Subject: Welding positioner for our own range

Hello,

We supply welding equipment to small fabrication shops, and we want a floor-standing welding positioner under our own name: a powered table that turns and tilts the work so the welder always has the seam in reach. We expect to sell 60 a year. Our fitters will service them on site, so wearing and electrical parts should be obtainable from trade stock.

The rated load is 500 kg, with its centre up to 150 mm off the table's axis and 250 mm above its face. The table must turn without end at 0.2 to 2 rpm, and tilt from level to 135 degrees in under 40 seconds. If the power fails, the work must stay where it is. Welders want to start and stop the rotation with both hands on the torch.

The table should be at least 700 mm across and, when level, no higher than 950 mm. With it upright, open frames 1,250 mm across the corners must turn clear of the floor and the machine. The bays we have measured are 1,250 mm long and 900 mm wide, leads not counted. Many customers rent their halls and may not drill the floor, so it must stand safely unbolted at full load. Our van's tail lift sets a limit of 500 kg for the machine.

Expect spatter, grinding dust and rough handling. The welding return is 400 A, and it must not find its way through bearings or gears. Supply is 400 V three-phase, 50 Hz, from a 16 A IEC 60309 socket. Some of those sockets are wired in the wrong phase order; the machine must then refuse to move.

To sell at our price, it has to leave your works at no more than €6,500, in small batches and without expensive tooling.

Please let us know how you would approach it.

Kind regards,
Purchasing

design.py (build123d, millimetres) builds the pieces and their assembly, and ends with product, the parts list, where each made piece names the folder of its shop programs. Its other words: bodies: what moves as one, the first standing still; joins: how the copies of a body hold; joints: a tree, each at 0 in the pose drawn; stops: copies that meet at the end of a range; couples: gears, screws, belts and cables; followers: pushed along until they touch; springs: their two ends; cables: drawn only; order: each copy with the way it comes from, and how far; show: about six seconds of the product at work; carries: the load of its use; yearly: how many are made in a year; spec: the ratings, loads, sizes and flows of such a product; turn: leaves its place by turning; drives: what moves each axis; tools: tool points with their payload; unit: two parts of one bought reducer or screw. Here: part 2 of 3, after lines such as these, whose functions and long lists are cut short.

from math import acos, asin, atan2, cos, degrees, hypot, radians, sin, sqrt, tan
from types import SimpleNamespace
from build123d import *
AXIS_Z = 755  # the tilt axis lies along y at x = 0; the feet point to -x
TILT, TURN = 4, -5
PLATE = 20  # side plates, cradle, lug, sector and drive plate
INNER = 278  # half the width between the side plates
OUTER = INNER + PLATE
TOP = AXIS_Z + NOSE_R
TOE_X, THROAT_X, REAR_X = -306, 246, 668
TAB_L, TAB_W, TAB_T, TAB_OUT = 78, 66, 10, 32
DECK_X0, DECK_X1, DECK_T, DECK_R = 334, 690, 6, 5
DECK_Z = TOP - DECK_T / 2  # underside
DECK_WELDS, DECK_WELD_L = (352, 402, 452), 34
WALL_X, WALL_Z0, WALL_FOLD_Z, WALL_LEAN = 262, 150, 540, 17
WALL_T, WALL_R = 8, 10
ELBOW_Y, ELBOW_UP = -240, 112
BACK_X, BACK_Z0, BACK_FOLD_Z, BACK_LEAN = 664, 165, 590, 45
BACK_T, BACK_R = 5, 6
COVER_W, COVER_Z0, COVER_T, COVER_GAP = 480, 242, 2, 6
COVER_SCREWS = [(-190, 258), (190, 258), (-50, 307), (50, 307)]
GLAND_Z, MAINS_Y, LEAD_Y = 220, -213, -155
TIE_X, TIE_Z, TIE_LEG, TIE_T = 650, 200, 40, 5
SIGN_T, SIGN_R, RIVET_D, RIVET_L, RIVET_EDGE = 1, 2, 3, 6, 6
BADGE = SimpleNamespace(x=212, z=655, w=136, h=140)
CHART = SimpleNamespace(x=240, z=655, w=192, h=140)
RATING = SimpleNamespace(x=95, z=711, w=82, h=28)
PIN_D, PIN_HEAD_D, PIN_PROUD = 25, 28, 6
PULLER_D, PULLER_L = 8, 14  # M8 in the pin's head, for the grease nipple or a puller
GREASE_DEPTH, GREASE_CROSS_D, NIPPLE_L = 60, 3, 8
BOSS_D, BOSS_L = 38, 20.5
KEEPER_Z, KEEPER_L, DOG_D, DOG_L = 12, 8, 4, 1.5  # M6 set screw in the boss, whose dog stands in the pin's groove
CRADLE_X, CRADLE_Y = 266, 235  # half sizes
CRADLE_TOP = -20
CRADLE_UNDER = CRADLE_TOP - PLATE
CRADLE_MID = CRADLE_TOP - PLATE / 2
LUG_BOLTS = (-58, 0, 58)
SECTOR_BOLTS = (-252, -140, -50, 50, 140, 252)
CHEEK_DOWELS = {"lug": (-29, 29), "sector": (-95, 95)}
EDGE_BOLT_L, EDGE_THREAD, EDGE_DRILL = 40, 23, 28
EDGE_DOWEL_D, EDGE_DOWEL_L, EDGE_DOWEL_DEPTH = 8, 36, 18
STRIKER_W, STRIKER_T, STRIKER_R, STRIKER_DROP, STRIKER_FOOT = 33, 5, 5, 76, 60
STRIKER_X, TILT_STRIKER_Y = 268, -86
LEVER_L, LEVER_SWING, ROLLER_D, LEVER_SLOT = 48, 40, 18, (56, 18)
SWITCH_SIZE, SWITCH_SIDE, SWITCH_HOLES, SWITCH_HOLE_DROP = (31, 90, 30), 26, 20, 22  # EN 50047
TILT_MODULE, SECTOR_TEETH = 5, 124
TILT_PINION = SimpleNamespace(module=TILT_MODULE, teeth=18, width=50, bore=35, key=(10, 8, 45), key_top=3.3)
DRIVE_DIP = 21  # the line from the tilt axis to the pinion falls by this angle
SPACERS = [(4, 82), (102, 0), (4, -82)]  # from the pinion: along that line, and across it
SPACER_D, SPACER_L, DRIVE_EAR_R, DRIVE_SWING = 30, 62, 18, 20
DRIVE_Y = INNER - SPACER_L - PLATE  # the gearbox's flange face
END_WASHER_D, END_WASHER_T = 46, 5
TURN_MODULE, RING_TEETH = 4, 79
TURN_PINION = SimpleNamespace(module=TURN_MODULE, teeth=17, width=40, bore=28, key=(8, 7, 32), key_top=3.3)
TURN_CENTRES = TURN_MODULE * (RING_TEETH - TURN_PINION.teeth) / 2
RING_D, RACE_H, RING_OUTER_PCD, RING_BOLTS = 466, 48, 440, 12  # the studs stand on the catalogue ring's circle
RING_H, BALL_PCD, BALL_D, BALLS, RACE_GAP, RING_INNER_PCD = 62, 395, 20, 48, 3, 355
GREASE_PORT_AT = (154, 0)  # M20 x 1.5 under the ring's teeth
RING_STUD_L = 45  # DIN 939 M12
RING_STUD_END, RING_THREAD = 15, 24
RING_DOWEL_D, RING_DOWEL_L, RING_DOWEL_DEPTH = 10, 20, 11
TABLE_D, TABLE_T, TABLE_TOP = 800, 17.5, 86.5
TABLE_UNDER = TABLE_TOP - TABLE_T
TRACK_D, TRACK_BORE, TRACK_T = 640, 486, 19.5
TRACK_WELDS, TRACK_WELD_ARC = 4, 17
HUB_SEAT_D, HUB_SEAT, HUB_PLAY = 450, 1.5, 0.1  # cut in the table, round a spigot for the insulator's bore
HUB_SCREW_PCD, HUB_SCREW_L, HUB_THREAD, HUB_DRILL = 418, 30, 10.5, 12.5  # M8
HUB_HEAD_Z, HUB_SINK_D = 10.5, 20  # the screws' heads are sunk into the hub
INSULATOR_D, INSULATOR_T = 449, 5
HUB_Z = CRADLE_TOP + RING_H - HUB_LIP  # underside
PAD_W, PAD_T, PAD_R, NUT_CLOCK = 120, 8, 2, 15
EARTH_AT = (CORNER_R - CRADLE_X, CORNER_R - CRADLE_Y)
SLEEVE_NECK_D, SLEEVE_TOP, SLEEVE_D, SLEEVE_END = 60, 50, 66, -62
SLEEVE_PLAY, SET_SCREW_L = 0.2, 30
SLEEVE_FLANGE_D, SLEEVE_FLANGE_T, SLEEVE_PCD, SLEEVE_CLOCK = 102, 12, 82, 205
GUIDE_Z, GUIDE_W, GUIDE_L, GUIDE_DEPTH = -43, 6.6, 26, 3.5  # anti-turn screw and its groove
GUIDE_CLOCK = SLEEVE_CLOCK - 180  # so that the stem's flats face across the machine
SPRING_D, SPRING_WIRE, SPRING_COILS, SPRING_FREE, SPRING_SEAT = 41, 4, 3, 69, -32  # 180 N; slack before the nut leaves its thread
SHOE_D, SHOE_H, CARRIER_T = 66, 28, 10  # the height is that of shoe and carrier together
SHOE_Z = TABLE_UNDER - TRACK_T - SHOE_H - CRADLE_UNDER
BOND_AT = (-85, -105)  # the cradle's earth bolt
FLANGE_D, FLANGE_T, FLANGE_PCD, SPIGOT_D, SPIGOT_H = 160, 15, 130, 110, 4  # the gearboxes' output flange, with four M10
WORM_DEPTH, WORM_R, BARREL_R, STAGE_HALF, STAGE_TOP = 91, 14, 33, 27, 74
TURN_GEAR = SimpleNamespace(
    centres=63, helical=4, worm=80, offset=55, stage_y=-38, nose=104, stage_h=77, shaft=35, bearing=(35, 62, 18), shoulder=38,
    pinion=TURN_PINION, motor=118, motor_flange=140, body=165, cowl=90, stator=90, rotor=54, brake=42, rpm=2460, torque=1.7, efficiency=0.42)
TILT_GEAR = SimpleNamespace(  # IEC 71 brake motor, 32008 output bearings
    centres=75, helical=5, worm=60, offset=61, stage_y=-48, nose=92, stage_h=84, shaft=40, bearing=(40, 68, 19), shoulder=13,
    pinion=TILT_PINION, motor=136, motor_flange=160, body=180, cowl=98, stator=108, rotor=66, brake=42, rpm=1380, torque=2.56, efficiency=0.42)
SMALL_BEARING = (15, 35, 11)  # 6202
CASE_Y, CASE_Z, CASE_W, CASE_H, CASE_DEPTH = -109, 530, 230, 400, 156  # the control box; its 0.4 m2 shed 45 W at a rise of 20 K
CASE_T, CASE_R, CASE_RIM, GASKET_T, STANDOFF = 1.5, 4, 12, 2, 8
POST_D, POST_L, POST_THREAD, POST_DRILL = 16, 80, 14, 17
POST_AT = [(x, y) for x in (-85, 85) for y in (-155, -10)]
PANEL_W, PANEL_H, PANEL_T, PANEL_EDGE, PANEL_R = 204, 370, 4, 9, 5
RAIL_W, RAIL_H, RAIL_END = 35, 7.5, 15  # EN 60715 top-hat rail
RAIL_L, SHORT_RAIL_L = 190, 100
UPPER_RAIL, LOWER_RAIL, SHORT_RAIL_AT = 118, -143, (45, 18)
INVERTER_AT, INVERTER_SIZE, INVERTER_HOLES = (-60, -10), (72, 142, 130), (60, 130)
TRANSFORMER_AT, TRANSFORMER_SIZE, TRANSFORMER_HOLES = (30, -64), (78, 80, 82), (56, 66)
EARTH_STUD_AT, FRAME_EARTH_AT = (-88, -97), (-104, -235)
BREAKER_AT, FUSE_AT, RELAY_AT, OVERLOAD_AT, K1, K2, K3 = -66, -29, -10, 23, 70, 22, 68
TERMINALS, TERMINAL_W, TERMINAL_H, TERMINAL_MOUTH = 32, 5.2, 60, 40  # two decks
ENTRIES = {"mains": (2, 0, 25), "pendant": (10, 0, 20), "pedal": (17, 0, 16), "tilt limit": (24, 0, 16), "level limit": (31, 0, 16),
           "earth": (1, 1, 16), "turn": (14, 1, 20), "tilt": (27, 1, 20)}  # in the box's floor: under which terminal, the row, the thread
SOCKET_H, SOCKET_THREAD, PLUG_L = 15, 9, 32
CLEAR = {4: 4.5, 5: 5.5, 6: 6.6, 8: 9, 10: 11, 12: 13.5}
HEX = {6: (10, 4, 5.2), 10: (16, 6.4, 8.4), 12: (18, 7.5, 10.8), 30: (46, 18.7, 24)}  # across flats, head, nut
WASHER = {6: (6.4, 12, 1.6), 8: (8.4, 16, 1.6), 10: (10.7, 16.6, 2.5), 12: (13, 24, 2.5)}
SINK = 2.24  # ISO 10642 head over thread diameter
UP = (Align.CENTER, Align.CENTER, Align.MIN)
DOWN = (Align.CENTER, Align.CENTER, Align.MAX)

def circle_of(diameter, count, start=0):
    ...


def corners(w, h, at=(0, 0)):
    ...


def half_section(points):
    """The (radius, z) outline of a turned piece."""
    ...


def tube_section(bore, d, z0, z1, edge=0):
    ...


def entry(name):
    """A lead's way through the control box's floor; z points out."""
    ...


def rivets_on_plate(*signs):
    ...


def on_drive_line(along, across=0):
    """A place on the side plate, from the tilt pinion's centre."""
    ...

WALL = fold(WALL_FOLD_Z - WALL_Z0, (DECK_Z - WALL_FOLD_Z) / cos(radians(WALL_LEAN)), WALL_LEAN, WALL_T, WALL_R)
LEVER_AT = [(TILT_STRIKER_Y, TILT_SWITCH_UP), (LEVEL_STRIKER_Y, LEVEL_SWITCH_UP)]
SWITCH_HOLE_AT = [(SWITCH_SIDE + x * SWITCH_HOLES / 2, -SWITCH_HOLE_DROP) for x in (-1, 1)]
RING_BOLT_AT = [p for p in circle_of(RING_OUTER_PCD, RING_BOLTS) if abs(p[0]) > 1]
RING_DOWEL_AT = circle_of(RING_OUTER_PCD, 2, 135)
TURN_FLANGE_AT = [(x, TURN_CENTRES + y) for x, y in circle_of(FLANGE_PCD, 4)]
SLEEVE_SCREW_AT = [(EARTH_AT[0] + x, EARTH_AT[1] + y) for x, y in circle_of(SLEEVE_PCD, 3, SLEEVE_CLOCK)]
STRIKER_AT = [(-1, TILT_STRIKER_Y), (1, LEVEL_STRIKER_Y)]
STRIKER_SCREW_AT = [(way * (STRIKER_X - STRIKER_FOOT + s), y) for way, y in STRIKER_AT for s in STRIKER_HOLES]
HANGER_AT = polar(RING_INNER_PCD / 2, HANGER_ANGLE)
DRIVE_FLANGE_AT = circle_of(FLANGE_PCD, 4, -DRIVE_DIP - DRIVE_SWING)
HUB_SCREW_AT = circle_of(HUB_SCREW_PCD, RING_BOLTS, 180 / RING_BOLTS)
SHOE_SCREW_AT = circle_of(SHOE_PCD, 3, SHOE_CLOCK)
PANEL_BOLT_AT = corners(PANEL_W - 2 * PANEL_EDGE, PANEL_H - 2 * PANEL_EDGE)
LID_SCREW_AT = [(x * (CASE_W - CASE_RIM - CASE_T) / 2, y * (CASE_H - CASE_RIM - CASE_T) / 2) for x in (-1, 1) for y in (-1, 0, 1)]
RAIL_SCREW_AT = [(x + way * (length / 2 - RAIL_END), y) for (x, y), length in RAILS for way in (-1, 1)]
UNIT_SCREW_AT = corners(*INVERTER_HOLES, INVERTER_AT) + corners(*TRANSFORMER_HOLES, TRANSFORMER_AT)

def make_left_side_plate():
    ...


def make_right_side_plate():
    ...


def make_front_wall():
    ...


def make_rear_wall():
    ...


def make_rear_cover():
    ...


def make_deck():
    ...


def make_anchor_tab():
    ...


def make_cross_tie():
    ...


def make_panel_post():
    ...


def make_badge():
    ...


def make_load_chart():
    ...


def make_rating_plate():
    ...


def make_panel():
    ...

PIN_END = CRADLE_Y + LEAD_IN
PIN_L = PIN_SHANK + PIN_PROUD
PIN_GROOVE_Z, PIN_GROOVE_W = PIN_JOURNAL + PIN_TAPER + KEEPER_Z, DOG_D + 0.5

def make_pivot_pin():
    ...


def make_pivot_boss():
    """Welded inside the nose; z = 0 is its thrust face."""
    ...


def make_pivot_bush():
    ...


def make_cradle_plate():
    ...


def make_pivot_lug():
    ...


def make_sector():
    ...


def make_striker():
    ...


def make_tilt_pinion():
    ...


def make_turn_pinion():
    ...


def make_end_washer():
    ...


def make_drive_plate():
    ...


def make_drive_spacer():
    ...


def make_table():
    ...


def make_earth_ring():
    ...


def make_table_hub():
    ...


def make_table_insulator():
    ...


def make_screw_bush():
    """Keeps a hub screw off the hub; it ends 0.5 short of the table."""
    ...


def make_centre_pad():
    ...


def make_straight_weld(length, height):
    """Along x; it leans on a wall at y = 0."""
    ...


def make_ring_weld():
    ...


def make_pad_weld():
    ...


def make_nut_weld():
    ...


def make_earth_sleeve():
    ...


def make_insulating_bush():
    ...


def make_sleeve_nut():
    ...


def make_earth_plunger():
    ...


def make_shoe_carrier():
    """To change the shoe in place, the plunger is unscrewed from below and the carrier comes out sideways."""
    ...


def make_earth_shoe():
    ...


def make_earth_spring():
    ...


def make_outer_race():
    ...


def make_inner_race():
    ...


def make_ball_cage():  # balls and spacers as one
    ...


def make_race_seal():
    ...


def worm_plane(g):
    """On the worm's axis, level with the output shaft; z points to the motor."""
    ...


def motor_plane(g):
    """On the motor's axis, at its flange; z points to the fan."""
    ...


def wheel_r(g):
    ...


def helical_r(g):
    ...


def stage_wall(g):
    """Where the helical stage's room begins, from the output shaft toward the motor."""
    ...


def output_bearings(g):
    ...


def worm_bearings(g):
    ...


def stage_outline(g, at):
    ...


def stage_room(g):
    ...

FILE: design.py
def make_gear_case(g):
    worm, housing, (lower, upper) = worm_plane(g), wheel_r(g) + 13, output_bearings(g)
    seat, width = g.bearing[1] / 2, g.bearing[2]
    with BuildPart() as case:
        revolve(half_section([(0, lower - 4), (seat + 10, lower - 4), (seat + 14, -WORM_DEPTH - 30), (housing, -WORM_DEPTH - 26),
                              (housing, 26 - WORM_DEPTH), (seat + 12, 34 - WORM_DEPTH), (seat + 12, -FLANGE_T), (FLANGE_D / 2, -FLANGE_T),
                              (FLANGE_D / 2, 0), (SPIGOT_D / 2 - 0.03, 0), (SPIGOT_D / 2 - 0.03, SPIGOT_H - 1), (SPIGOT_D / 2 - 1, SPIGOT_H), (0, SPIGOT_H)]), Axis.Z)
        with BuildSketch(Plane.XY.offset(20 - WORM_DEPTH)):  # ribs under the flange
            Rectangle(2 * housing, 6, rotation=45)
            Rectangle(2 * housing, 6, rotation=-45)
        extrude(amount=WORM_DEPTH - 20 - FLANGE_T)
        with BuildSketch(Plane(worm.origin, x_dir=(0, 0, 1), z_dir=(1, 0, 0))):  # worm housing
            barrel = Polygon((0, -g.nose), (BARREL_R, -g.nose), (BARREL_R, -g.stage_y), (0, -g.stage_y), align=None)
            fillet(barrel.vertices().group_by(Axis.X)[-1].sort_by(Axis.Y)[0], 10)
        revolve(axis=Axis(worm.origin, worm.z_dir))
        with Locations(worm.location * Pos(-BARREL_R, 0, (-g.stage_y - g.nose + 10) / 2)):  # pad for the data plates
            Box(12, 36, g.nose - g.stage_y - 10, align=(Align.MIN, Align.CENTER, Align.CENTER))
        extrude(stage_outline(g, -g.stage_y), STAGE_HALF, dir=worm.z_dir)
        level_plug = Plane(worm.location * Pos(-BARREL_R, 0, -g.stage_y - 68) * Rot(0, -90, 0))
        with BuildSketch(level_plug):  # oil level plug, on its seat
            RegularPolygon(8.5, 6, major_radius=False)
        extrude(amount=7)
        with BuildSketch(level_plug):
            Circle(13)
        extrude(amount=1.5)
        revolve(half_section([(0, lower), (seat, lower), (seat, lower + width), (wheel_r(g) + 6, lower + width), (wheel_r(g) + 6, 20 - WORM_DEPTH),
                              (seat - 3, 28 - WORM_DEPTH), (seat - 3, upper), (seat, upper), (seat, SPIGOT_H), (0, SPIGOT_H)]), Axis.Z, mode=Mode.SUBTRACT)
        with BuildSketch(worm.offset(worm_bearings(g)[0])):
            Circle(SMALL_BEARING[1] / 2)
        extrude(amount=stage_wall(g) - worm_bearings(g)[0], mode=Mode.SUBTRACT)
        extrude(stage_room(g), 3, dir=worm.z_dir, mode=Mode.SUBTRACT)
        with PolarLocations(FLANGE_PCD / 2, 4):
            Cylinder(10 / 2, FLANGE_T + 6, align=DOWN, mode=Mode.SUBTRACT)  # M10
    return case.part


def make_stage_cover(g):
    worm, motor, face = worm_plane(g), motor_plane(g), 2 * STAGE_HALF - g.stage_y
    front, h = helical_r(g) + 21, g.stage_h
    with BuildPart() as cover:
        extrude(stage_outline(g, face - STAGE_HALF), STAGE_HALF, dir=worm.z_dir)
        chamfer(cover.faces().sort_by(Axis.Y)[-1].edges(), 0.8)  # the joint line
        with BuildSketch(worm.offset(face)):  # screw heads
            with Locations((11 - front, STAGE_TOP - 12), (11 - front, 42 - h), (55 - front, 11 - h), (-5, STAGE_TOP - 11)):
                RegularPolygon(5, 6, major_radius=False)
        extrude(amount=4)
        with Locations(worm.location * Pos(-front, 22, face - 17) * Rot(0, -90, 0), worm.location * Pos(10, -h, face - 14) * Rot(90, 0, 0)):
            Cylinder(9.5, 9, align=UP)  # filler and drain plugs
        extrude(stage_room(g), 22, dir=worm.z_dir, mode=Mode.SUBTRACT)
        with BuildSketch(motor):
            Circle(SMALL_BEARING[1] / 2)
        extrude(amount=-STAGE_HALF, mode=Mode.SUBTRACT)
    return cover.part


def make_output_shaft(g):
    p, lower = g.pinion, output_bearings(g)[0]
    end, r, seat = g.shoulder + p.width - 1, g.shaft / 2 - 0.01, p.bore / 2 - 0.01
    with BuildPart() as shaft:
        revolve(half_section([(0, lower + 1), (r, lower + 1), (r, g.shoulder), (seat, g.shoulder), (seat, end - 1), (seat - 1, end), (0, end)]), Axis.Z)
        with BuildSketch(Plane.YZ.offset(key_floor(p))):  # DIN 6885 keyseat
            with Locations((0, g.shoulder + p.width / 2)):
                SlotOverall(p.key[2], p.key[0], rotation=90)
        extrude(amount=p.key[1], mode=Mode.SUBTRACT)
        with Locations((0, 0, end)):
            Hole(10 / 2, 22)  # M10
    return shaft.part


def key_floor(p):
    return p.bore / 2 + p.key_top - 0.3 - p.key[1]


def make_key(g):
    p = g.pinion
    with BuildPart() as key:
        with BuildSketch(Plane.YZ.offset(key_floor(p))):
            with Locations((0, g.shoulder + p.width / 2)):
                SlotOverall(p.key[2], p.key[0], rotation=90)
        extrude(amount=p.key[1])
    return key.part


def make_worm_wheel(g):
    r, bore = wheel_r(g), g.shaft / 2 - 0.01
    with BuildPart() as wheel:
        revolve(half_section([(bore, -19.8), (bore + 5, -19.8), (bore + 6, -7), (r - 8, -7), (r - 8, -12), (r + 4, -12), (r + 4, 12),
                              (r - 8, 12), (r - 8, 7), (bore + 6, 7), (bore + 5, 19.8), (bore, 19.8)]), Axis.Z)
        with BuildSketch(Plane.XZ):
            with Locations((g.centres, 0)):
                Circle(WORM_R + 0.5)
        revolve(axis=Axis.Z, mode=Mode.SUBTRACT)
    return wheel.part


def make_worm_shaft(g):  # with the helical wheel
    (far, near), journal, start = worm_bearings(g), SMALL_BEARING[0] / 2 - 0.02, stage_wall(g) + 3
    threads = [p for z in range(-24, 24, 6) for p in ((10, z), (WORM_R, z + 2), (WORM_R, z + 3.5), (10, z + 5.5))]
    rim, inner = helical_r(g) - 0.3, far + SMALL_BEARING[2] + 0.1
    with BuildPart() as shaft:
        revolve(half_section([(0, far + 1), (journal, far + 1), (journal, inner), (10, inner), *threads, (10, near - 0.1), (journal, near - 0.1),
                              (journal, start), (rim, start), (rim, start + 16), (rim - 8, start + 16), (rim - 8, start + 10), (14, start + 10),
                              (14, start + 16), (0, start + 16)]), Axis.Z)
    return shaft.part


def make_bearing(bore, d, width):  # shielded
    land = (d - bore) / 7
    r0, r1 = bore / 2, d / 2
    with BuildPart() as bearing:
        revolve(half_section([(r0, 0), (r0 + land, 0), (r0 + land, 1), (r1 - land, 1), (r1 - land, 0), (r1, 0), (r1, width), (r1 - land, width),
                              (r1 - land, width - 1), (r0 + land, width - 1), (r0 + land, width), (r0, width)]), Axis.Z)
    return bearing.part


def make_taper_bearing(bore, d, width):  # cup, cone and rollers as one
    land = (d - bore) / 7
    r0, r1 = bore / 2, d / 2
    with BuildPart() as bearing:
        revolve(half_section([(r0, 0), (r0 + land, 0), (r0 + land, 1), (r1 - 1.5 * land, 1), (r1 - 1.5 * land, 0), (r1, 0), (r1, 0.8 * width), (r1 - land / 2, 0.8 * width),
                              (r1 - land, width - 1), (r0 + 1.5 * land, width - 1), (r0 + 1.5 * land, width), (r0, width)]), Axis.Z)
    return bearing.part


def make_oil_seal(g):  # DIN 3760
    r0, r1 = g.shaft / 2, g.bearing[1] / 2
    with BuildPart() as seal:
        revolve(half_section([(r1, 0), (r1, 8), (r0 + 2, 8), (r0, 2), (r0 + 2, 0), (r0 + 4, 6), (r1 - 2, 6), (r1 - 2, 0)]), Axis.Z)
    return seal.part


def motor_bearings(g):
    return 2, g.body - 2 - SMALL_BEARING[2]


def terminal_box(g):
    """Centre of the box's rim; z points away from the motor."""
    return Pos(-g.motor / 2 - 24, 0, 80) * Rot(0, -90, 0)


def make_motor_frame(g):
    half, shell = g.motor / 2 - 2, g.stator / 2 + 5
    with BuildPart() as frame:
        revolve(half_section([(0, 0), (g.motor_flange / 2, 0), (g.motor_flange / 2, 9), (shell, 12), (shell, g.body - 6), (shell - 6, g.body), (0, g.body)]), Axis.Z)
        with BuildSketch(Plane.XY.offset(28)):  # fins and corner ribs
            with GridLocations(1, 10, 1, 7):
                Rectangle(2 * half, 2.5)
            with GridLocations(10, 1, 7, 1):
                Rectangle(2.5, 2 * half)
            with PolarLocations(shell + 4, 4, start_angle=45):
                RectangleRounded(22, 14, 4)
        extrude(amount=g.body - 34)
        with BuildSketch(Plane.XY.offset(9)):  # flange screws
            with PolarLocations(g.motor_flange / 2 - 9, 4, start_angle=22.5):
                RegularPolygon(5, 6, major_radius=False)
        extrude(amount=6)
        with BuildSketch(Plane(terminal_box(g))):
            RectangleRounded(84, 76, 8)
        extrude(amount=-half + 14)
        with Locations(terminal_box(g) * Pos(0, 38, -15) * Rot(-90, 0, 0)):  # gland
            Cylinder(10, 14, align=UP)
            Hole(4.5, 15)
        with BuildSketch(Plane(terminal_box(g))):
            RectangleRounded(76, 68, 4)
        extrude(amount=-28, mode=Mode.SUBTRACT)
        with Locations(terminal_box(g) * Pos(0, 0, -28)):  # terminal board
            Box(44, 30, 8, align=UP)
            with GridLocations(14, 16, 3, 2):
                Cylinder(2, 16, align=UP)
        revolve(half_section([(0, 0), (SMALL_BEARING[1] / 2, 0), (SMALL_BEARING[1] / 2, 16), (g.stator / 2, 18), (g.stator / 2, g.body - 16),
                              (SMALL_BEARING[1] / 2, g.body - 14), (SMALL_BEARING[1] / 2, g.body), (0, g.body)]), Axis.Z, mode=Mode.SUBTRACT)
    return frame.part


def make_terminal_lid():
    with BuildPart() as lid:
        with BuildSketch():
            RectangleRounded(84, 76, 8)
        extrude(amount=9)
        chamfer(lid.edges().group_by(Axis.Z)[-1], 3)
        with BuildSketch(Plane.XY.offset(9)):
            RectangleRounded(52, 58, 3)
        extrude(amount=-1, mode=Mode.SUBTRACT)
        with Locations((-33, 10, 9), (33, 10, 9)):
            Cylinder(3.5, 2, align=UP)
    return lid.part


def make_stator(g):  # laminations and end windings as one
    r0, r1, z0, z1 = g.rotor / 2 + 0.3, g.stator / 2, 44, g.body - 42
    with BuildPart() as stator:
        revolve(half_section([(r0, z0), (r0 + 2, z0), (r0 + 3, z0 - 20), (r1 - 5, z0 - 20), (r1 - 4, z0), (r1, z0), (r1, z1), (r1 - 4, z1),
                              (r1 - 5, z1 + 20), (r0 + 3, z1 + 20), (r0 + 2, z1), (r0, z1)]), Axis.Z)
    return stator.part


def make_rotor(g):  # with its pinion and fan
    journal, core, pinion_r = SMALL_BEARING[0] / 2 - 0.02, g.rotor / 2, g.offset - helical_r(g) - 0.3
    (front, rear), fan = motor_bearings(g), g.body + g.brake + 8
    front += SMALL_BEARING[2] + 0.1
    with BuildPart() as rotor:
        revolve(half_section([(0, -27), (pinion_r, -27), (pinion_r, -11), (journal, -11), (journal, front), (10, front), (10, 44), (core, 44),
                              (core, g.body - 42), (10, g.body - 42), (10, rear - 0.1), (journal, rear - 0.1), (journal, fan), (g.motor / 2 - 12, fan),
                              (g.motor / 2 - 12, fan + 2), (12, fan + 4), (12, fan + 24), (0, fan + 24)]), Axis.Z)
        with BuildSketch(Plane.XY.offset(fan + 1)):
            with PolarLocations(10, 7):
                Rectangle(g.motor / 2 - 23, 2, align=(Align.MIN, Align.CENTER))
        extrude(amount=22)
    return rotor.part


def make_motor_brake(g):  # spring applied
    with BuildPart() as brake:
        revolve(half_section([(12, 0), (44, 0), (44, 5), (38, 5), (38, 12), (44, 12), (44, 17), (42, 17), (42, 19), (44, 19), (44, g.brake),
                              (12, g.brake)]), Axis.Z)
    return brake.part


def make_fan_cowl(g):
    z0, z1, corner, taper = g.body - 12, g.body + g.cowl, g.motor * 0.28, 9
    with BuildSketch() as field:
        RectangleRounded(g.motor - 22, g.motor - 22, corner - 11)
    with BuildPart() as cowl:
        for wall, mode in ((0, Mode.ADD), (1.5, Mode.SUBTRACT)):
            for z, inset in ((z0, wall), (z1 - taper, wall), (z1 - wall, wall + 4)):
                with BuildSketch(Plane.XY.offset(z)):
                    RectangleRounded(g.motor - 2 * inset, g.motor - 2 * inset, corner - inset)
            loft(ruled=True, mode=mode)
        with BuildSketch(Plane.XY.offset(z0 + 22)):  # the seam
            RectangleRounded(g.motor + 2, g.motor + 2, corner + 1)
            RectangleRounded(g.motor - 1, g.motor - 1, corner - 0.5, mode=Mode.SUBTRACT)
        extrude(amount=0.8, mode=Mode.SUBTRACT)
        with BuildSketch(Plane.XY.offset(z1)):  # honeycomb grille
            with Locations([p for p in HexLocations(4.75, 15, 13).local_locations if p.position.length > 12 and field.face().is_inside(p.position)]):
                RegularPolygon(3.9, 6, major_radius=False)
            Circle(7)
        extrude(amount=-2, mode=Mode.SUBTRACT)
    return cowl.part


def make_gearbox_label():
    with BuildPart() as label:
        Box(46, 28, 0.6, align=UP)
    return label.part


# ================================================================ bought: fasteners
def hexagon(flats, height):
    """A bolt's head or a nut, with chamfered corners."""
    r, edge = flats / 2 / cos(radians(30)), flats * 0.062
    with BuildPart() as prism:
        with BuildSketch():
            RegularPolygon(r, 6)
        extrude(amount=height)
        revolve(half_section([(0, 0), (flats / 2 - 0.05, 0), (r + 0.1, edge), (r + 0.1, height - edge), (flats / 2 - 0.05, height), (0, height)]),
                Axis.Z, mode=Mode.INTERSECT)
    return prism.part


def shank(d, length):
    return half_section([(0, 0), (0, -length), (0.4 * d, -length), (d / 2, 0.1 * d - length), (d / 2, 0)])


def make_hex_bolt(d, length):  # ISO 4017
    with BuildPart() as bolt:
        add(hexagon(*HEX[d][:2]))
        revolve(shank(d, length), Axis.Z)
    return bolt.part


def make_cap_screw(d, length):  # ISO 4762
    with BuildPart() as screw:
        Cylinder(0.75 * d, d, align=UP)
        chamfer(screw.edges().sort_by(Axis.Z)[-1], 0.1 * d)
        revolve(shank(d, length), Axis.Z)
        with BuildSketch(Plane.XY.offset(d)):
            RegularPolygon(d / 2 - 1, 6, major_radius=False)
        extrude(amount=-d / 2, mode=Mode.SUBTRACT)
    return screw.part


def make_ring_stud():  # DIN 939
    with BuildPart() as stud:
        with Locations((0, 0, RING_STUD_END)):
            Cylinder(12 / 2, RING_STUD_END + RING_STUD_L, align=DOWN)
        chamfer(stud.edges().filter_by(GeomType.CIRCLE), 1.2)
    return stud.part


def make_set_screw(d, length):  # ISO 4026
    with BuildPart() as screw:
        revolve(shank(d, length), Axis.Z)
        with BuildSketch():
            RegularPolygon(d / 4, 6, major_radius=False)
        extrude(amount=-0.6 * d, mode=Mode.SUBTRACT)
    return screw.part


def make_keeper_screw():  # ISO 4028
    with BuildPart() as screw:
        add(make_set_screw(6, KEEPER_L - DOG_L))
        with Locations((0, 0, -KEEPER_L)):
            Cylinder(DOG_D / 2, DOG_L, align=UP)
    return screw.part


def make_grease_nipple():  # flush type
    with BuildPart() as nipple:
        add(make_set_screw(PULLER_D, NIPPLE_L))
        Hole(1)
    return nipple.part


def make_grease_plug():  # DIN 908
    with BuildPart() as plug:
        Cylinder(25 / 2, 4, align=UP)
        revolve(shank(20, 14), Axis.Z)
        with BuildSketch(Plane.XY.offset(4)):
            RegularPolygon(5, 6, major_radius=False)
        extrude(amount=-8, mode=Mode.SUBTRACT)
    return plug.part


def make_nut(d, flats=None, height=None):  # ISO 4032
    with BuildPart() as nut:
        add(hexagon(flats or HEX[d][0], height or HEX[d][2]))
        Hole(d / 2)
    return nut.part


def make_washer(d):  # ISO 7089; M10 is a wedge-lock pair, DIN 25201
    bore, outside, t = WASHER[d]
    with BuildPart() as washer:
        revolve(tube_section(bore, outside, 0, t), Axis.Z)
    return washer.part


def make_sunk_screw(d, length):  # ISO 10642
    head = SINK * d / 2
    with BuildPart() as screw:
        revolve(shank(d, length), Axis.Z)
        Cone(0, head, head, align=DOWN)
        with BuildSketch():
            RegularPolygon(0.3 * d, 6, major_radius=False)
        extrude(amount=-0.4 * d, mode=Mode.SUBTRACT)
    return screw.part


def make_round_screw(d, length, head, height, slotted=False):  # ISO 7380, ISO 7045, ISO 1580
    with BuildPart() as screw:
        revolve(shank(d, length), Axis.Z)
        revolve(half_section([(0, 0), (head / 2, 0), (head / 2, 0.3 * height), (0.42 * head, 0.7 * height), (0.25 * head, height), (0, height)]), Axis.Z)
        with BuildSketch(Plane.XY.offset(height)):
            if slotted:
                Rectangle(head, 0.25 * d)
            else:
                RegularPolygon(0.3 * d, 6, major_radius=False)
        extrude(amount=-0.55 * height, mode=Mode.SUBTRACT)
    return screw.part


def make_dowel(d, length):  # ISO 2338
    with BuildPart() as dowel:
        Cylinder(d / 2, length, align=UP)
        chamfer(dowel.edges().filter_by(GeomType.CIRCLE), d / 10)
    return dowel.part


def make_drive_rivet():  # ISO 8746
    with BuildPart() as rivet:
        revolve(shank(RIVET_D, RIVET_L), Axis.Z)
        revolve(half_section([(0, 0), (2.6, 0), (2.3, 0.9), (1.3, 1.6), (0, 1.8)]), Axis.Z)
    return rivet.part


# ================================================================ bought: electrics
def make_gland(thread, flats, bore):  # EN 62444
    with BuildPart() as gland:
        Cylinder(thread / 2, 13, align=DOWN)
        add(hexagon(flats, 6))
        Cylinder(thread / 2, 12, align=UP)
        with Locations((0, 0, 11)):
            add(hexagon(flats - 2, 13))
        revolve(half_section([(0, 24), (flats / 2 - 1.5, 24), (flats / 2 - 3, 30), (bore / 2 + 2, 33), (0, 33)]), Axis.Z)
        Hole(bore / 2)
    return gland.part


def make_conduit_elbow():
    with BuildPart() as elbow:
        Cylinder(20 / 2, 16, align=DOWN)  # M20 x 1.5
        add(hexagon(27, 5))
        Cylinder(12.5, 19, align=UP)
        with Locations((0, 0, 19)):
            Sphere(13.4)
            Cylinder(13, 32, rotation=(90, 0, 0), align=UP)
            Cylinder(11, 32, rotation=(90, 0, 0), align=UP, mode=Mode.SUBTRACT)
            Cylinder(8, 35, align=DOWN, mode=Mode.SUBTRACT)
            Cone(8, 11, 14, align=DOWN, mode=Mode.SUBTRACT)
    return elbow.part


def make_conduit_tee():
    with BuildPart() as tee:
        Cylinder(20 / 2, 14, align=DOWN)  # M20 x 1.5
        add(hexagon(27, 10))
        revolve(half_section([(0, 10), (11, 10), (11, 14), (13.5, 16), (13.5, 36), (12.5, 40), (0, 40)]), Axis.Z)
        with Locations((0, 0, 25)):
            Cylinder(10, 20, rotation=(0, 90, 0), align=UP)
            Cylinder(8, 20, rotation=(0, 90, 0), align=UP, mode=Mode.SUBTRACT)
        with Locations((0, 0, 40)):
            Cylinder(11, 24, align=DOWN, mode=Mode.SUBTRACT)
    return tee.part


def make_limit_switch():
    """z = 0 is the wall's inner face, and z points out through it. The lever swings in the plane x = 0."""
    w, h, depth = SWITCH_SIZE
    with BuildPart() as switch:
        with BuildSketch():
            with Locations((SWITCH_SIDE, depth / 2)):
                RectangleRounded(w, h, 3, align=(Align.CENTER, Align.MAX))
        extrude(amount=-depth)
        with Locations((SWITCH_SIDE, depth / 2 - h, -depth / 2)):  # gland
            Cylinder(8, 10, rotation=(90, 0, 0), align=UP)
        with Locations(Pos(4.5, 0, -depth / 2) * Rot(0, 90, 0)):  # the shaft's bearing
            Cylinder(7, SWITCH_SIDE - w / 2, align=UP)
            Cylinder(3.05, SWITCH_SIDE, align=UP, mode=Mode.SUBTRACT)
        with Locations(SWITCH_HOLE_AT):
            Hole(4 / 2, 10)  # M4
    return switch.part


def make_switch_lever():
    with BuildPart() as lever:
        with BuildSketch(Plane.YZ.offset(1)):
            SlotCenterPoint((0, LEVER_L / 2), (0, LEVER_L), 10)
        extrude(amount=3)
        with Locations(Pos(-4, 0, 0) * Rot(0, 90, 0)):  # hub and shaft
            Cylinder(7, 8, align=UP)
            Cylinder(3, SWITCH_SIDE + 8, align=UP)
        with Locations(Pos(1, 0, LEVER_L) * Rot(0, 90, 0)):
            Cylinder(ROLLER_D / 2, 7, align=DOWN)
    return lever.part


def make_control_box():
    with BuildPart() as box:
        with BuildSketch():
            RectangleRounded(CASE_W, CASE_H, CASE_R)
        extrude(amount=CASE_DEPTH)
        with BuildSketch(Plane.XY.offset(CASE_T)):
            RectangleRounded(CASE_W - 2 * CASE_T, CASE_H - 2 * CASE_T, CASE_R - CASE_T)
        extrude(amount=CASE_DEPTH - 2 * CASE_T, mode=Mode.SUBTRACT)
        with Locations((0, 0, CASE_DEPTH)):
            Box(CASE_W - 2 * CASE_RIM, CASE_H - 2 * CASE_RIM, CASE_T, align=DOWN, mode=Mode.SUBTRACT)
        with Locations([(x, y, CASE_T + STANDOFF) for x, y in PANEL_BOLT_AT]):
            Cylinder(7, STANDOFF, align=DOWN)
            Hole(6 / 2, STANDOFF)  # M6
        with Locations([(x, y, CASE_DEPTH) for x, y in LID_SCREW_AT]):
            Cylinder(4.5, 12, align=DOWN)
            Hole(4 / 2, 10)  # M4
        with Locations([(x, y, CASE_T) for x, y in POST_AT]):
            Hole(CLEAR[6] / 2, CASE_T)
        for name, (_, _, size) in ENTRIES.items():
            with Locations(entry(name)):
                Hole((size + 0.5) / 2, CASE_T)
    return box.part


def make_box_lid():  # with its foamed-in gasket
    w, h, r = CASE_W + 0.6, CASE_H + 0.6, CASE_R + 0.3
    with BuildPart() as lid:
        with BuildSketch(Plane.XY.offset(GASKET_T + CASE_T)):
            RectangleRounded(w + 2 * CASE_T, h + 2 * CASE_T, r + CASE_T)
        extrude(amount=-12)
        with BuildSketch():
            RectangleRounded(w, h, r)
        extrude(amount=-12, mode=Mode.SUBTRACT)
        Box(CASE_W - 2 * CASE_RIM, CASE_H - 2 * CASE_RIM, GASKET_T, align=UP, mode=Mode.SUBTRACT)
        with Locations(LID_SCREW_AT):
            Hole(CLEAR[4] / 2)
    return lid.part


def make_socket(d):  # keyed, for a hole of its thread's size
    with BuildPart() as socket:
        Cylinder(d / 2, 10, align=DOWN)
        add(hexagon(d + 4, 4))
        Cylinder(d / 2 - 2, SOCKET_H, align=UP)
        with BuildSketch(Plane.XY.offset(SOCKET_H)):
            Circle(d / 2 - 3.5)
            with Locations((d / 2 - 3.5, 0)):
                Rectangle(2, 1.6, mode=Mode.SUBTRACT)
        extrude(amount=-SOCKET_THREAD, mode=Mode.SUBTRACT)
    return socket.part


def make_lead_plug(d):  # with its coupling nut and cable clamp
    r, nose = d / 2, 1 - SOCKET_THREAD
    with BuildPart() as plug:
        revolve(half_section([(0, nose), (r - 3.6, nose), (r - 3.6, 0), (r - 2, 0), (r - 2, nose), (r + 1, nose), (r + 1, 4), (r - 1, 5), (r - 1, PLUG_L - 10),
                              (r - 4, PLUG_L), (0, PLUG_L)]), Axis.Z)
        with Locations((r - 3.5, 0, 0)):
            Box(2.4, 1.8, -nose, align=DOWN, mode=Mode.SUBTRACT)
    return plug.part


def make_din_rail(length):
    with BuildPart() as rail:
        with BuildSketch(Plane.YZ):
            Polygon((-13.5, 0), (13.5, 0), (13.5, RAIL_H - 1), (RAIL_W / 2, RAIL_H - 1), (RAIL_W / 2, RAIL_H), (12.5, RAIL_H), (12.5, 1), (-12.5, 1),
                    (-12.5, RAIL_H), (-RAIL_W / 2, RAIL_H), (-RAIL_W / 2, RAIL_H - 1), (-13.5, RAIL_H - 1), align=None)
        extrude(amount=length / 2, both=True)
        with GridLocations(length - 2 * RAIL_END, 1, 2, 1):
            Hole(CLEAR[4] / 2)
    return rail.part


def rail_unit(width, height, shoulder, nose, depth, poles):
    """A stepped case that clips on the rail, with a row of screw terminals on each shoulder."""
    with BuildPart() as unit:
        with BuildSketch(Plane.YZ):
            with Locations((0, RAIL_H - 4)):
                Rectangle(height, shoulder, align=(Align.CENTER, Align.MIN))
                Rectangle(nose, depth, align=(Align.CENTER, Align.MIN))
            with Locations((0, RAIL_H)):
                Rectangle(RAIL_W, 1, align=(Align.CENTER, Align.MAX), mode=Mode.SUBTRACT)
                Rectangle(RAIL_W - 1.2, 4, align=(Align.CENTER, Align.MAX), mode=Mode.SUBTRACT)
        extrude(amount=width / 2, both=True)
        with Locations((0, 0, RAIL_H - 4 + shoulder)):
            with GridLocations(width / poles, (height + nose) / 2, poles, 2):
                Hole(min(3.5, width / poles / 3), 5)
    return unit.part


def make_breaker(poles):
    with BuildPart() as breaker:
        add(rail_unit(17.5 * poles, 84, 48, 45, 72, poles))
        with Locations((0, 4, RAIL_H + 68)):
            Box(17.5 * poles - 6, 8, 8, align=UP)
    return breaker.part


def make_contactor():
    return rail_unit(45, 76, 66, 42, 88, 4)


def make_motor_breaker():
    with BuildPart() as breaker:
        add(rail_unit(45, 89, 48, 45, 74, 3))
        with Locations([(x, 0, RAIL_H + 70) for x in (-10, 10)]):
            Box(14, 20, 4, align=UP)
    return breaker.part


def make_phase_relay():
    return rail_unit(17.5, 84, 48, 45, 66, 3)


def make_terminal_strip():
    with BuildPart() as strip:
        add(rail_unit(TERMINALS * TERMINAL_W, TERMINAL_H, 44, 34, 58, TERMINALS))
        with Locations((0, 0, RAIL_H + 54)):  # the upper deck's screws
            with GridLocations(TERMINAL_W, 22, TERMINALS, 2):
                Hole(TERMINAL_W / 3, 5)
    return strip.part


def make_inverter():
    w, h, depth = INVERTER_SIZE
    with BuildPart() as inverter:
        Box(w, h, 3, align=UP)
        Box(w, h - 24, depth, align=UP)
        with BuildSketch(Plane.XZ):  # heat sink
            with Locations((0, 22)):
                with GridLocations(7, 1, 9, 1):
                    Rectangle(4.5, 30)
        extrude(amount=h / 2, both=True, mode=Mode.SUBTRACT)
        with Locations((0, 24, depth)):  # keypad and dial
            Box(52, 44, 3, align=UP)
            with Locations((14, -10)):
                Cylinder(7, 11, align=UP)
        with Locations(corners(*INVERTER_HOLES)):
            Hole(CLEAR[4] / 2)
    return inverter.part


def make_transformer():
    w, h, depth = TRANSFORMER_SIZE
    with BuildPart() as transformer:
        Box(w, h, 2, align=UP)
        Box(w, 36, depth - 14, align=UP)
        with BuildSketch(Plane.XY.offset(14)):  # windings
            RectangleRounded(42, 66, 10)
        extrude(amount=40)
        with Locations((0, 0, depth - 14)):  # terminals
            Box(50, 22, 14, align=UP)
        with Locations(corners(*TRANSFORMER_HOLES)):
            Hole(CLEAR[4] / 2)
    return transformer.part


def make_pendant():
    """Lies on its back; the lead leaves at x = 0."""
    with BuildPart() as pendant:
        with BuildSketch():
            RectangleRounded(190, 76, 10, align=(Align.MAX, Align.CENTER))
        extrude(amount=62)
        fillet(pendant.edges().group_by(Axis.Z)[-1], 4)
        with Locations((-160, 0, 62)):  # emergency stop
            Cylinder(11, 14, align=UP)
            with Locations((0, 0, 14)):
                Cone(20, 16, 12, align=UP)
        with Locations([(x, y, 62) for x in (-112, -72) for y in (-18, 18)]):  # reset, speed, direction, tilt
            Cylinder(12, 12, align=UP)
        with Locations((-30, 0, 62)):  # speed display
            Box(26, 48, 3, align=UP)
    return pendant.part

def make_pendant_sleeve():
    ribs = [p for k in range(5) for p in ((15.5 - k * 1.3, 108 + 13 * k), (17 - k * 1.3, 110 + 13 * k), (15 - k * 1.3, 112 + 13 * k))]
    with BuildPart() as sleeve:
        revolve(half_section([(5.5, 0), (17, 0), (16, 104), *ribs, (9, 172), (5.5, 172)]), Axis.Z)
    return sleeve.part


def make_pedal():
    with BuildPart() as pedal:
        with BuildSketch(Plane.XZ):
            Polygon((-55, 0), (55, 0), (55, 26), (-55, 38), align=None)
        extrude(amount=38, both=True)
        fillet(pedal.edges().filter_by(Axis.Z), 8)
    return pedal.part


def make_mains_plug():  # IEC 60309
    with BuildPart() as plug:
        revolve(half_section([(0, 0), (11, 0), (16, 22), (24, 40), (30, 86), (30, 94), (28, 94), (28, 130), (25, 130), (25, 96), (0, 96)]), Axis.Z)
        with Locations((0, 0, 96)):
            with PolarLocations(13, 5):
                Cylinder(2.5, 30, align=UP)
    return plug.part


# ================================================================ places
STAND = Rot(90, 0, 0)  # a flat piece stands in the x-z plane, its top face toward -y
FLIP = Rot(180, 0, 0)
CRADLE = Pos(0, 0, AXIS_Z) * Rot(0, -TILT, 0)
UNDER = CRADLE * Pos(0, 0, CRADLE_UNDER)
RING = CRADLE * Pos(0, 0, CRADLE_TOP)
TABLE = CRADLE * Rot(0, 0, TURN)
INNER_RACE = RING * Rot(0, 0, TURN)
EARTH = UNDER * Pos(EARTH_AT) * Rot(0, 0, SLEEVE_CLOCK)
FRONT = Pos(WALL_X, 0, WALL_Z0) * Plane.YZ.location
SLOPE = FRONT * WALL.upper.location
REAR = Plane((BACK_X, 0, BACK_Z0), x_dir=(0, -1, 0), z_dir=(-1, 0, 0)).location
CASE = Pos(WALL_X + WALL_T + POST_L, CASE_Y, CASE_Z) * Plane.YZ.location
PANEL = CASE * Pos(0, 0, CASE_T + STANDOFF)
ON_PANEL = PANEL * Pos(0, 0, PANEL_T)
SWITCHES = [SLOPE * Pos(y, up, WALL_T) * Rot(0, 180, 0) for y, up in LEVER_AT]
LEVERS = [switch * Pos(0, 0, -SWITCH_SIZE[2] / 2) for switch in SWITCHES]
FLOOR = {name: CASE * entry(name) for name in ENTRIES}
MOTOR_SOCKETS, SIGNAL_SOCKETS = [FLOOR["turn"], FLOOR["tilt"]], [FLOOR["pedal"], FLOOR["tilt limit"], FLOOR["level limit"]]
REAR_GLANDS = [Pos(BACK_X, y, GLAND_Z) * Rot(0, 90, 0) for y in (MAINS_Y, LEAD_Y)]
BOND = UNDER * Pos(BOND_AT) * FLIP
ELBOW = SLOPE * Pos(ELBOW_Y, ELBOW_UP, 0) * Rot(0, 180, 0)
TEE = UNDER * Pos(HANGER_AT) * FLIP

PINION_X, PINION_Z = on_drive_line(0)
DRIVE = Plane((PINION_X, DRIVE_Y, PINION_Z), x_dir=(-1, 0, 0), z_dir=(0, 1, 0)).location
DRIVE_PLATE = DRIVE * Rot(0, 0, DRIVE_DIP)
TILT_BOX = DRIVE * Rot(0, 0, -DRIVE_SWING)
TURN_BOX = UNDER * Pos(0, TURN_CENTRES, 0)
TILT_RATIO, TURN_RATIO = SECTOR_TEETH / TILT_PINION.teeth, RING_TEETH / TURN_PINION.teeth
TILT_SHAFT = DRIVE * Rot(0, 0, DRIVE_DIP - 180 / TILT_PINION.teeth + (TILT + DRIVE_DIP) * TILT_RATIO)  # in mesh
TURN_SHAFT = TURN_BOX * Rot(0, 0, 90 + (TURN - 90) * TURN_RATIO)
TILT_WORM, TURN_WORM = TILT_BOX * worm_plane(TILT_GEAR).location, TURN_BOX * worm_plane(TURN_GEAR).location
TILT_MOTOR, TURN_MOTOR = TILT_BOX * motor_plane(TILT_GEAR).location, TURN_BOX * motor_plane(TURN_GEAR).location


def outward(way, y, x=0, z=0):
    """A place on the left (-1) or right (1), y from the middle; its z points outward."""
    return Pos(x, way * y, z) * Rot(-90 * way, 0, 0)


def behind(place, wall):
    """Where a fitting's lock nut sits."""
    return place * Pos(0, 0, -wall) * FLIP


def shaft_end(shaft, g, above=0):
    return shaft * Pos(0, 0, g.shoulder + g.pinion.width + above)


SHAFTS = [(TILT_SHAFT, TILT_GEAR), (TURN_SHAFT, TURN_GEAR)]
CHEEK_BOLTS = [(-1, x) for x in LUG_BOLTS] + [(1, x) for x in SECTOR_BOLTS]
CHEEK_PINS = [(-1, x) for x in CHEEK_DOWELS["lug"]] + [(1, x) for x in CHEEK_DOWELS["sector"]]
STRIKERS = [UNDER * Pos(way * (STRIKER_X - STRIKER_FOOT), y) * Rot(0, 0, 90 * way) * FLIP for way, y in STRIKER_AT]

if __name__ == "__main__":
    tab, post, rivet, pin, spacer = make_anchor_tab(), make_panel_post(), make_drive_rivet(), make_pivot_pin(), make_drive_spacer()
    boss, bush, striker, end_washer = make_pivot_boss(), make_pivot_bush(), make_striker(), make_end_washer()
    keeper, nipple, hub_screw, shoe_screw = make_keeper_screw(), make_grease_nipple(), make_cap_screw(8, HUB_SCREW_L), make_cap_screw(6, 20)
    deck_weld, ring_weld = make_straight_weld(DECK_WELD_L, DECK_T / 2), make_ring_weld()
    bearing, lid, label, race_seal = make_bearing(*SMALL_BEARING), make_terminal_lid(), make_gearbox_label(), make_race_seal()
    tilt_bearing, turn_bearing = make_taper_bearing(*TILT_GEAR.bearing), make_taper_bearing(*TURN_GEAR.bearing)
    switch, lever, switch_screw, rail, contactor = make_limit_switch(), make_switch_lever(), make_round_screw(4, 16, 7.6, 2.2), make_din_rail(RAIL_L), make_contactor()
    motor_socket, motor_plug, signal_socket, signal_plug = make_socket(20), make_lead_plug(20), make_socket(16), make_lead_plug(16)
    mains_gland, pendant_gland, m25_nut, m20_nut, m16_nut = make_gland(25, 30, 11), make_gland(20, 24, 10), make_nut(25, 32, 6), make_nut(20, 26, 6), make_nut(16, 22, 5)
    m6_bolt, m6_nut, m6_washer, m10_washer, m12_nut, m12_washer = make_hex_bolt(6, 12), make_nut(6), make_washer(6), make_washer(10), make_nut(12), make_washer(12)
    striker_bolt, end_bolt, flange_bolt, cheek_bolt = make_hex_bolt(6, 16), make_hex_bolt(10, 25), make_hex_bolt(10, 35), make_hex_bolt(10, EDGE_BOLT_L)
    hub_bolt, ring_stud, drive_bolt = make_cap_screw(12, 70), make_ring_stud(), make_hex_bolt(12, 100)
    hub_washer, screw_bush = make_washer(8), make_screw_bush()
    gearbox_screw, sleeve_screw = make_sunk_screw(10, 35), make_sunk_screw(6, 20)
    cover_screw, box_screw, lid_screw, panel_bolt = make_round_screw(5, 8, 9.5, 2.75), make_round_screw(6, 12, 10.5, 3.3), make_round_screw(4, 10, 8, 3.1), make_hex_bolt(6, 10)
    panel_screw, inverter_screw = make_round_screw(4, 6, 8, 3.1), make_round_screw(4, 8, 8, 3.1)
    cheek_dowel, ring_dowel = make_dowel(EDGE_DOWEL_D, EDGE_DOWEL_L), make_dowel(RING_DOWEL_D, RING_DOWEL_L)
    assembly = Compound(children=[
        Pos(0, -INNER, 0) * STAND * make_left_side_plate(),  # Left side plate-1
        Pos(0, OUTER, 0) * STAND * make_right_side_plate(),  # Right side plate-1
        *[outward(way, INNER - BOSS_L, 0, AXIS_Z) * boss for way in (-1, 1)],  # Pivot boss
        FRONT * make_front_wall(),  # Front wall-1
        REAR * make_rear_wall(),  # Rear wall-1
        Pos(DECK_X0, 0, DECK_Z) * make_deck(),  # Deck-1
        *[Pos(x, way * INNER, TOP) * Rot(0, 0, 90 - 90 * way) * deck_weld for way in (-1, 1) for x in DECK_WELDS],  # Deck weld
        *[Pos(x, way * (OUTER + TAB_OUT - TAB_W / 2)) * Rot(0, 0, 90 - 90 * way) * tab for way in (-1, 1) for x in (TOE_X + TAB_L / 2, REAR_X - TAB_L / 2)],  # Anchor tab
        Pos(TIE_X, 0, TIE_Z) * STAND * Rot(0, 0, 180) * make_cross_tie(),  # Cross tie-1
        *[CASE * Pos(x, y, -POST_L) * post for x, y in [*POST_AT, FRAME_EARTH_AT]],  # Panel post
        REAR * Pos(0, COVER_Z0 - BACK_Z0, -COVER_T) * make_rear_cover(),  # Rear cover-1
        *[Pos(BACK_X + COVER_T, y, z) * Rot(0, 90, 0) * cover_screw for y, z in COVER_SCREWS],  # Cover screw
        outward(-1, OUTER, BADGE.x, BADGE.z) * make_badge(),  # Badge-1
        outward(1, OUTER, CHART.x, CHART.z) * make_load_chart(),  # Load chart-1
        outward(1, OUTER, RATING.x, RATING.z) * make_rating_plate(),  # Rating plate-1
        *[outward(way, OUTER + SIGN_T, x, z) * rivet for way, signs in ((-1, [BADGE]), (1, [CHART, RATING])) for x, z in rivets_on_plate(*signs)],  # Drive rivet
        *[outward(way, PIN_END, 0, AXIS_Z) * pin for way in (-1, 1)],  # Pivot pin
        *[outward(way, PIN_END + PIN_GROOVE_Z, PIN_D / 2 - DOG_L + KEEPER_L, AXIS_Z) * Rot(0, 90, 0) * keeper for way in (-1, 1)],  # Keeper screw
        *[outward(way, PIN_END + PIN_L - 1, 0, AXIS_Z) * nipple for way in (-1, 1)],  # Grease nipple

        DRIVE_PLATE * make_drive_plate(),  # Drive plate-1
        *[outward(1, INNER - SPACER_L, *on_drive_line(*s)) * spacer for s in SPACERS],  # Drive spacer
        *[outward(1, OUTER, *on_drive_line(*s)) * drive_bolt for s in SPACERS],  # Drive bolt
        *[place * m10_washer for place in [DRIVE_PLATE * Pos(x, y, PLATE) for x, y in DRIVE_FLANGE_AT] + [shaft_end(*drive, END_WASHER_T) for drive in SHAFTS]],  # Lock washer
        *[DRIVE_PLATE * Pos(x, y, PLATE + WASHER[10][2]) * flange_bolt for x, y in DRIVE_FLANGE_AT],  # Flange bolt
        TILT_BOX * make_gear_case(TILT_GEAR),  # Tilt gear case-1
        TILT_BOX * make_stage_cover(TILT_GEAR),  # Tilt stage cover-1
        TILT_SHAFT * make_output_shaft(TILT_GEAR),  # Tilt output shaft-1
        TILT_SHAFT * make_key(TILT_GEAR),  # Tilt key-1
        TILT_SHAFT * Pos(0, 0, -WORM_DEPTH) * make_worm_wheel(TILT_GEAR),  # Tilt worm wheel-1
        *[TILT_BOX * Pos(0, 0, z) * tilt_bearing for z in output_bearings(TILT_GEAR)],  # Tilt output bearing
        TILT_BOX * Pos(0, 0, -8) * make_oil_seal(TILT_GEAR),  # Tilt oil seal-1
        TILT_WORM * make_worm_shaft(TILT_GEAR),  # Tilt worm shaft-1
        *[place * Pos(0, 0, z) * bearing for place, zs in ((TILT_WORM, worm_bearings(TILT_GEAR)), (TILT_MOTOR, motor_bearings(TILT_GEAR))) for z in zs],  # Tilt input bearing
        TILT_MOTOR * make_motor_frame(TILT_GEAR),  # Tilt motor frame-1
        TILT_MOTOR * make_stator(TILT_GEAR),  # Tilt stator-1
        TILT_MOTOR * make_rotor(TILT_GEAR),  # Tilt rotor-1
        TILT_MOTOR * Pos(0, 0, TILT_GEAR.body) * make_motor_brake(TILT_GEAR),  # Tilt brake-1
        TILT_MOTOR * make_fan_cowl(TILT_GEAR),  # Tilt fan cowl-1
        TILT_MOTOR * terminal_box(TILT_GEAR) * lid,  # Tilt terminal lid-1
        TILT_SHAFT * Pos(0, 0, TILT_GEAR.shoulder) * make_tilt_pinion(),  # Tilt pinion-1
        *[shaft_end(*drive) * end_washer for drive in SHAFTS],  # End washer
        *[shaft_end(*drive, END_WASHER_T + WASHER[10][2]) * end_bolt for drive in SHAFTS],  # End bolt

        UNDER * make_cradle_plate(),  # Cradle plate-1
        CRADLE * Pos(0, -CRADLE_Y, 0) * STAND * make_pivot_lug(),  # Pivot lug-1
        CRADLE * Pos(0, CRADLE_Y, 0) * Rot(0, 0, 180) * STAND * make_sector(),  # Sector-1
        *[CRADLE * outward(way, CRADLE_Y + PLATE, x, CRADLE_MID) * cheek_bolt for way, x in CHEEK_BOLTS],  # Cheek bolt
        *[CRADLE * outward(way, CRADLE_Y + PLATE - EDGE_DOWEL_L, x, CRADLE_MID) * cheek_dowel for way, x in CHEEK_PINS],  # Cheek dowel
        *[CRADLE * outward(way, CRADLE_Y) * bush for way in (-1, 1)],  # Pivot bush
        UNDER * Pos(GREASE_PORT_AT) * FLIP * make_grease_plug(),  # Grease plug-1
        BOND * m6_washer,  # Bond washer-1
        BOND * Pos(0, 0, WASHER[6][2]) * m6_bolt,  # Bond bolt-1
        *[place * striker for place in STRIKERS],  # Striker
        *[UNDER * Pos(x, y, -STRIKER_T) * FLIP * m6_washer for x, y in STRIKER_SCREW_AT],  # Striker washer
        *[UNDER * Pos(x, y, -STRIKER_T - WASHER[6][2]) * FLIP * striker_bolt for x, y in STRIKER_SCREW_AT],  # Striker bolt
        *[RING * Pos(x, y) * gearbox_screw for x, y in TURN_FLANGE_AT],  # Gearbox screw
        TURN_BOX * make_gear_case(TURN_GEAR),  # Turn gear case-1
        TURN_BOX * make_stage_cover(TURN_GEAR),  # Turn stage cover-1
        TURN_SHAFT * make_output_shaft(TURN_GEAR),  # Turn output shaft-1
        TURN_SHAFT * make_key(TURN_GEAR),  # Turn key-1
        TURN_SHAFT * Pos(0, 0, -WORM_DEPTH) * make_worm_wheel(TURN_GEAR),  # Turn worm wheel-1
        *[TURN_BOX * Pos(0, 0, z) * turn_bearing for z in output_bearings(TURN_GEAR)],  # Turn output bearing
        TURN_BOX * Pos(0, 0, -8) * make_oil_seal(TURN_GEAR),  # Turn oil seal-1
        TURN_WORM * make_worm_shaft(TURN_GEAR),  # Turn worm shaft-1
        *[place * Pos(0, 0, z) * bearing for place, zs in ((TURN_WORM, worm_bearings(TURN_GEAR)), (TURN_MOTOR, motor_bearings(TURN_GEAR))) for z in zs],  # Turn input bearing
        TURN_MOTOR * make_motor_frame(TURN_GEAR),  # Turn motor frame-1
        TURN_MOTOR * make_stator(TURN_GEAR),  # Turn stator-1
        TURN_MOTOR * make_rotor(TURN_GEAR),  # Turn rotor-1
        TURN_MOTOR * Pos(0, 0, TURN_GEAR.body) * make_motor_brake(TURN_GEAR),  # Turn brake-1
        TURN_MOTOR * make_fan_cowl(TURN_GEAR),  # Turn fan cowl-1
        TURN_MOTOR * terminal_box(TURN_GEAR) * lid,  # Turn terminal lid-1
        *[TURN_WORM * Pos(-BARREL_R, 0, z) * Rot(0, -90, 0) * label for z in (-68, 8)],  # Gearbox label
        TURN_SHAFT * Pos(0, 0, TURN_GEAR.shoulder) * make_turn_pinion(),  # Turn pinion-1

        RING * make_outer_race(),  # Outer race-1
        RING * make_ball_cage(),  # Ball cage-1
        *[RING * Pos(0, 0, z) * race_seal for z in (RING_H - RACE_H + 1, RACE_H - 4)],  # Race seal
        INNER_RACE * make_inner_race(),  # Inner race-1
        *[RING * Pos(x, y) * ring_stud for x, y in RING_BOLT_AT],  # Ring stud
        *[UNDER * Pos(x, y) * FLIP * m12_washer for x, y in RING_BOLT_AT],  # Washer M12
        *[UNDER * Pos(x, y, -WASHER[12][2]) * FLIP * m12_nut for x, y in RING_BOLT_AT],  # Ring nut
        *[RING * Pos(x, y, -RING_DOWEL_L / 2) * ring_dowel for x, y in RING_DOWEL_AT],  # Ring dowel
        *[INNER_RACE * Pos(x, y, RING_H - RACE_H) * FLIP * hub_bolt for x, y in circle_of(RING_INNER_PCD, RING_BOLTS)],  # Hub bolt
        TABLE * Pos(0, 0, TABLE_UNDER) * make_table(),  # Table-1
        TABLE * Pos(0, 0, TABLE_UNDER - TRACK_T) * make_earth_ring(),  # Earth ring-1
        *[TABLE * Pos(0, 0, TABLE_UNDER) * Rot(0, 0, k * 360 / TRACK_WELDS) * ring_weld for k in range(TRACK_WELDS)],  # Ring weld
        TABLE * Pos(0, 0, TABLE_UNDER + HUB_SEAT - INSULATOR_T) * make_table_insulator(),  # Table insulator-1
        TABLE * Pos(0, 0, HUB_Z) * make_table_hub(),  # Table hub-1
        *[TABLE * Pos(x, y, HUB_Z + HUB_HEAD_Z + WASHER[8][2]) * screw_bush for x, y in HUB_SCREW_AT],  # Screw bush
        *[TABLE * Pos(x, y, HUB_Z + HUB_HEAD_Z) * hub_washer for x, y in HUB_SCREW_AT],  # Hub washer
        *[TABLE * Pos(x, y, HUB_Z + HUB_HEAD_Z) * FLIP * hub_screw for x, y in HUB_SCREW_AT],  # Hub screw
        TABLE * Pos(0, 0, TABLE_TOP) * make_centre_pad(),  # Centre pad-1
        TABLE * Pos(0, 0, TABLE_TOP) * make_pad_weld(),  # Pad weld-1
        TABLE * Pos(0, 0, TABLE_TOP + PAD_T) * Rot(0, 0, NUT_CLOCK) * make_nut(30),  # Centre nut-1
        TABLE * Pos(0, 0, TABLE_TOP + PAD_T) * Rot(0, 0, NUT_CLOCK) * make_nut_weld(),  # Nut weld-1

        EARTH * make_earth_sleeve(),  # Earth sleeve-1
        EARTH * make_insulating_bush(),  # Insulating bush-1
        EARTH * make_sleeve_nut(),  # Sleeve nut-1
        EARTH * Rot(0, 0, -GUIDE_CLOCK) * make_earth_plunger(),  # Earth plunger-1
        EARTH * Pos(0, 0, SHOE_Z) * make_shoe_carrier(),  # Shoe carrier-1
        EARTH * Pos(0, 0, SHOE_Z + CARRIER_T) * make_earth_shoe(),  # Earth shoe-1
        *[EARTH * Pos(x, y, SHOE_Z) * FLIP * shoe_screw for x, y in SHOE_SCREW_AT],  # Shoe screw
        EARTH * Pos(0, 0, SPRING_SEAT) * make_earth_spring(),  # Earth spring-1
        EARTH * Pos(SLEEVE_D / 2, 0, GUIDE_Z) * Rot(0, 90, 0) * make_round_screw(6, 20, 10, 3.6, slotted=True),  # Anti-turn screw-1
        *[UNDER * Pos(x, y, -SLEEVE_FLANGE_T) * FLIP * sleeve_screw for x, y in SLEEVE_SCREW_AT],  # Sleeve screw
        UNDER * Pos(*EARTH_AT, PLATE / 2) * Rot(0, -90, 0) * Pos(0, 0, (SLEEVE_NECK_D - SLEEVE_PLAY) / 2 + SET_SCREW_L) * make_set_screw(6, SET_SCREW_L),  # Sleeve set screw-1

        TEE * make_conduit_tee(),  # Conduit tee-1
        ELBOW * make_conduit_elbow(),  # Conduit elbow-1
        *[place * mains_gland for place in (REAR_GLANDS[0], FLOOR["mains"])],  # Mains gland
        *[place * pendant_gland for place in (REAR_GLANDS[1], FLOOR["pendant"])],  # Pendant gland
        FLOOR["earth"] * make_gland(16, 20, 5),  # Earth gland-1
        *[place * m25_nut for place in (behind(REAR_GLANDS[0], BACK_T), behind(FLOOR["mains"], CASE_T))],  # Lock nut M25
        *[place * m20_nut for place in [behind(REAR_GLANDS[1], BACK_T), behind(ELBOW, WALL_T)] + [behind(p, CASE_T) for p in (FLOOR["pendant"], *MOTOR_SOCKETS)]],  # Lock nut M20
        *[behind(place, CASE_T) * m16_nut for place in (FLOOR["earth"], *SIGNAL_SOCKETS)],  # Lock nut M16
        *[place * motor_socket for place in MOTOR_SOCKETS],  # Motor socket
        *[place * Pos(0, 0, SOCKET_H) * motor_plug for place in MOTOR_SOCKETS],  # Motor plug
        *[place * signal_socket for place in SIGNAL_SOCKETS],  # Signal socket
        *[place * Pos(0, 0, SOCKET_H) * signal_plug for place in SIGNAL_SOCKETS],  # Signal plug
        *[place * switch for place in SWITCHES],  # Limit switch
        *[place * lever for place in LEVERS],  # Switch lever
        *[place * Pos(x, y, WALL_T) * switch_screw for place in SWITCHES for x, y in SWITCH_HOLE_AT],  # Switch screw
        CASE * make_control_box(),  # Control box-1
        *[CASE * Pos(x, y, CASE_T) * m6_washer for x, y in POST_AT],  # Box washer
        *[CASE * Pos(x, y, CASE_T + WASHER[6][2]) * box_screw for x, y in POST_AT],  # Box screw
        CASE * Pos(0, 0, CASE_DEPTH) * make_box_lid(),  # Box lid-1
        *[CASE * Pos(x, y, CASE_DEPTH + GASKET_T + CASE_T) * lid_screw for x, y in LID_SCREW_AT],  # Lid screw
        PANEL * make_panel(),  # Panel-1
        *[ON_PANEL * Pos(x, y) * panel_bolt for x, y in PANEL_BOLT_AT],  # Panel bolt
        *[ON_PANEL * Pos(0, y) * rail for y in (UPPER_RAIL, LOWER_RAIL)],  # DIN rail
        ON_PANEL * Pos(SHORT_RAIL_AT) * make_din_rail(SHORT_RAIL_L),  # Short rail-1
        *[ON_PANEL * Pos(x, y, z) * panel_screw for places, z in ((RAIL_SCREW_AT, 1), (UNIT_SCREW_AT[4:], 2)) for x, y in places],  # Panel screw
        *[ON_PANEL * Pos(x, y, 3) * inverter_screw for x, y in UNIT_SCREW_AT[:4]],  # Inverter screw
        ON_PANEL * Pos(BREAKER_AT, UPPER_RAIL) * make_breaker(3),  # Main breaker-1
        ON_PANEL * Pos(FUSE_AT, UPPER_RAIL) * make_breaker(1),  # Control breaker-1
        ON_PANEL * Pos(RELAY_AT, UPPER_RAIL) * make_phase_relay(),  # Phase relay-1
        ON_PANEL * Pos(OVERLOAD_AT, UPPER_RAIL) * make_motor_breaker(),  # Motor breaker-1
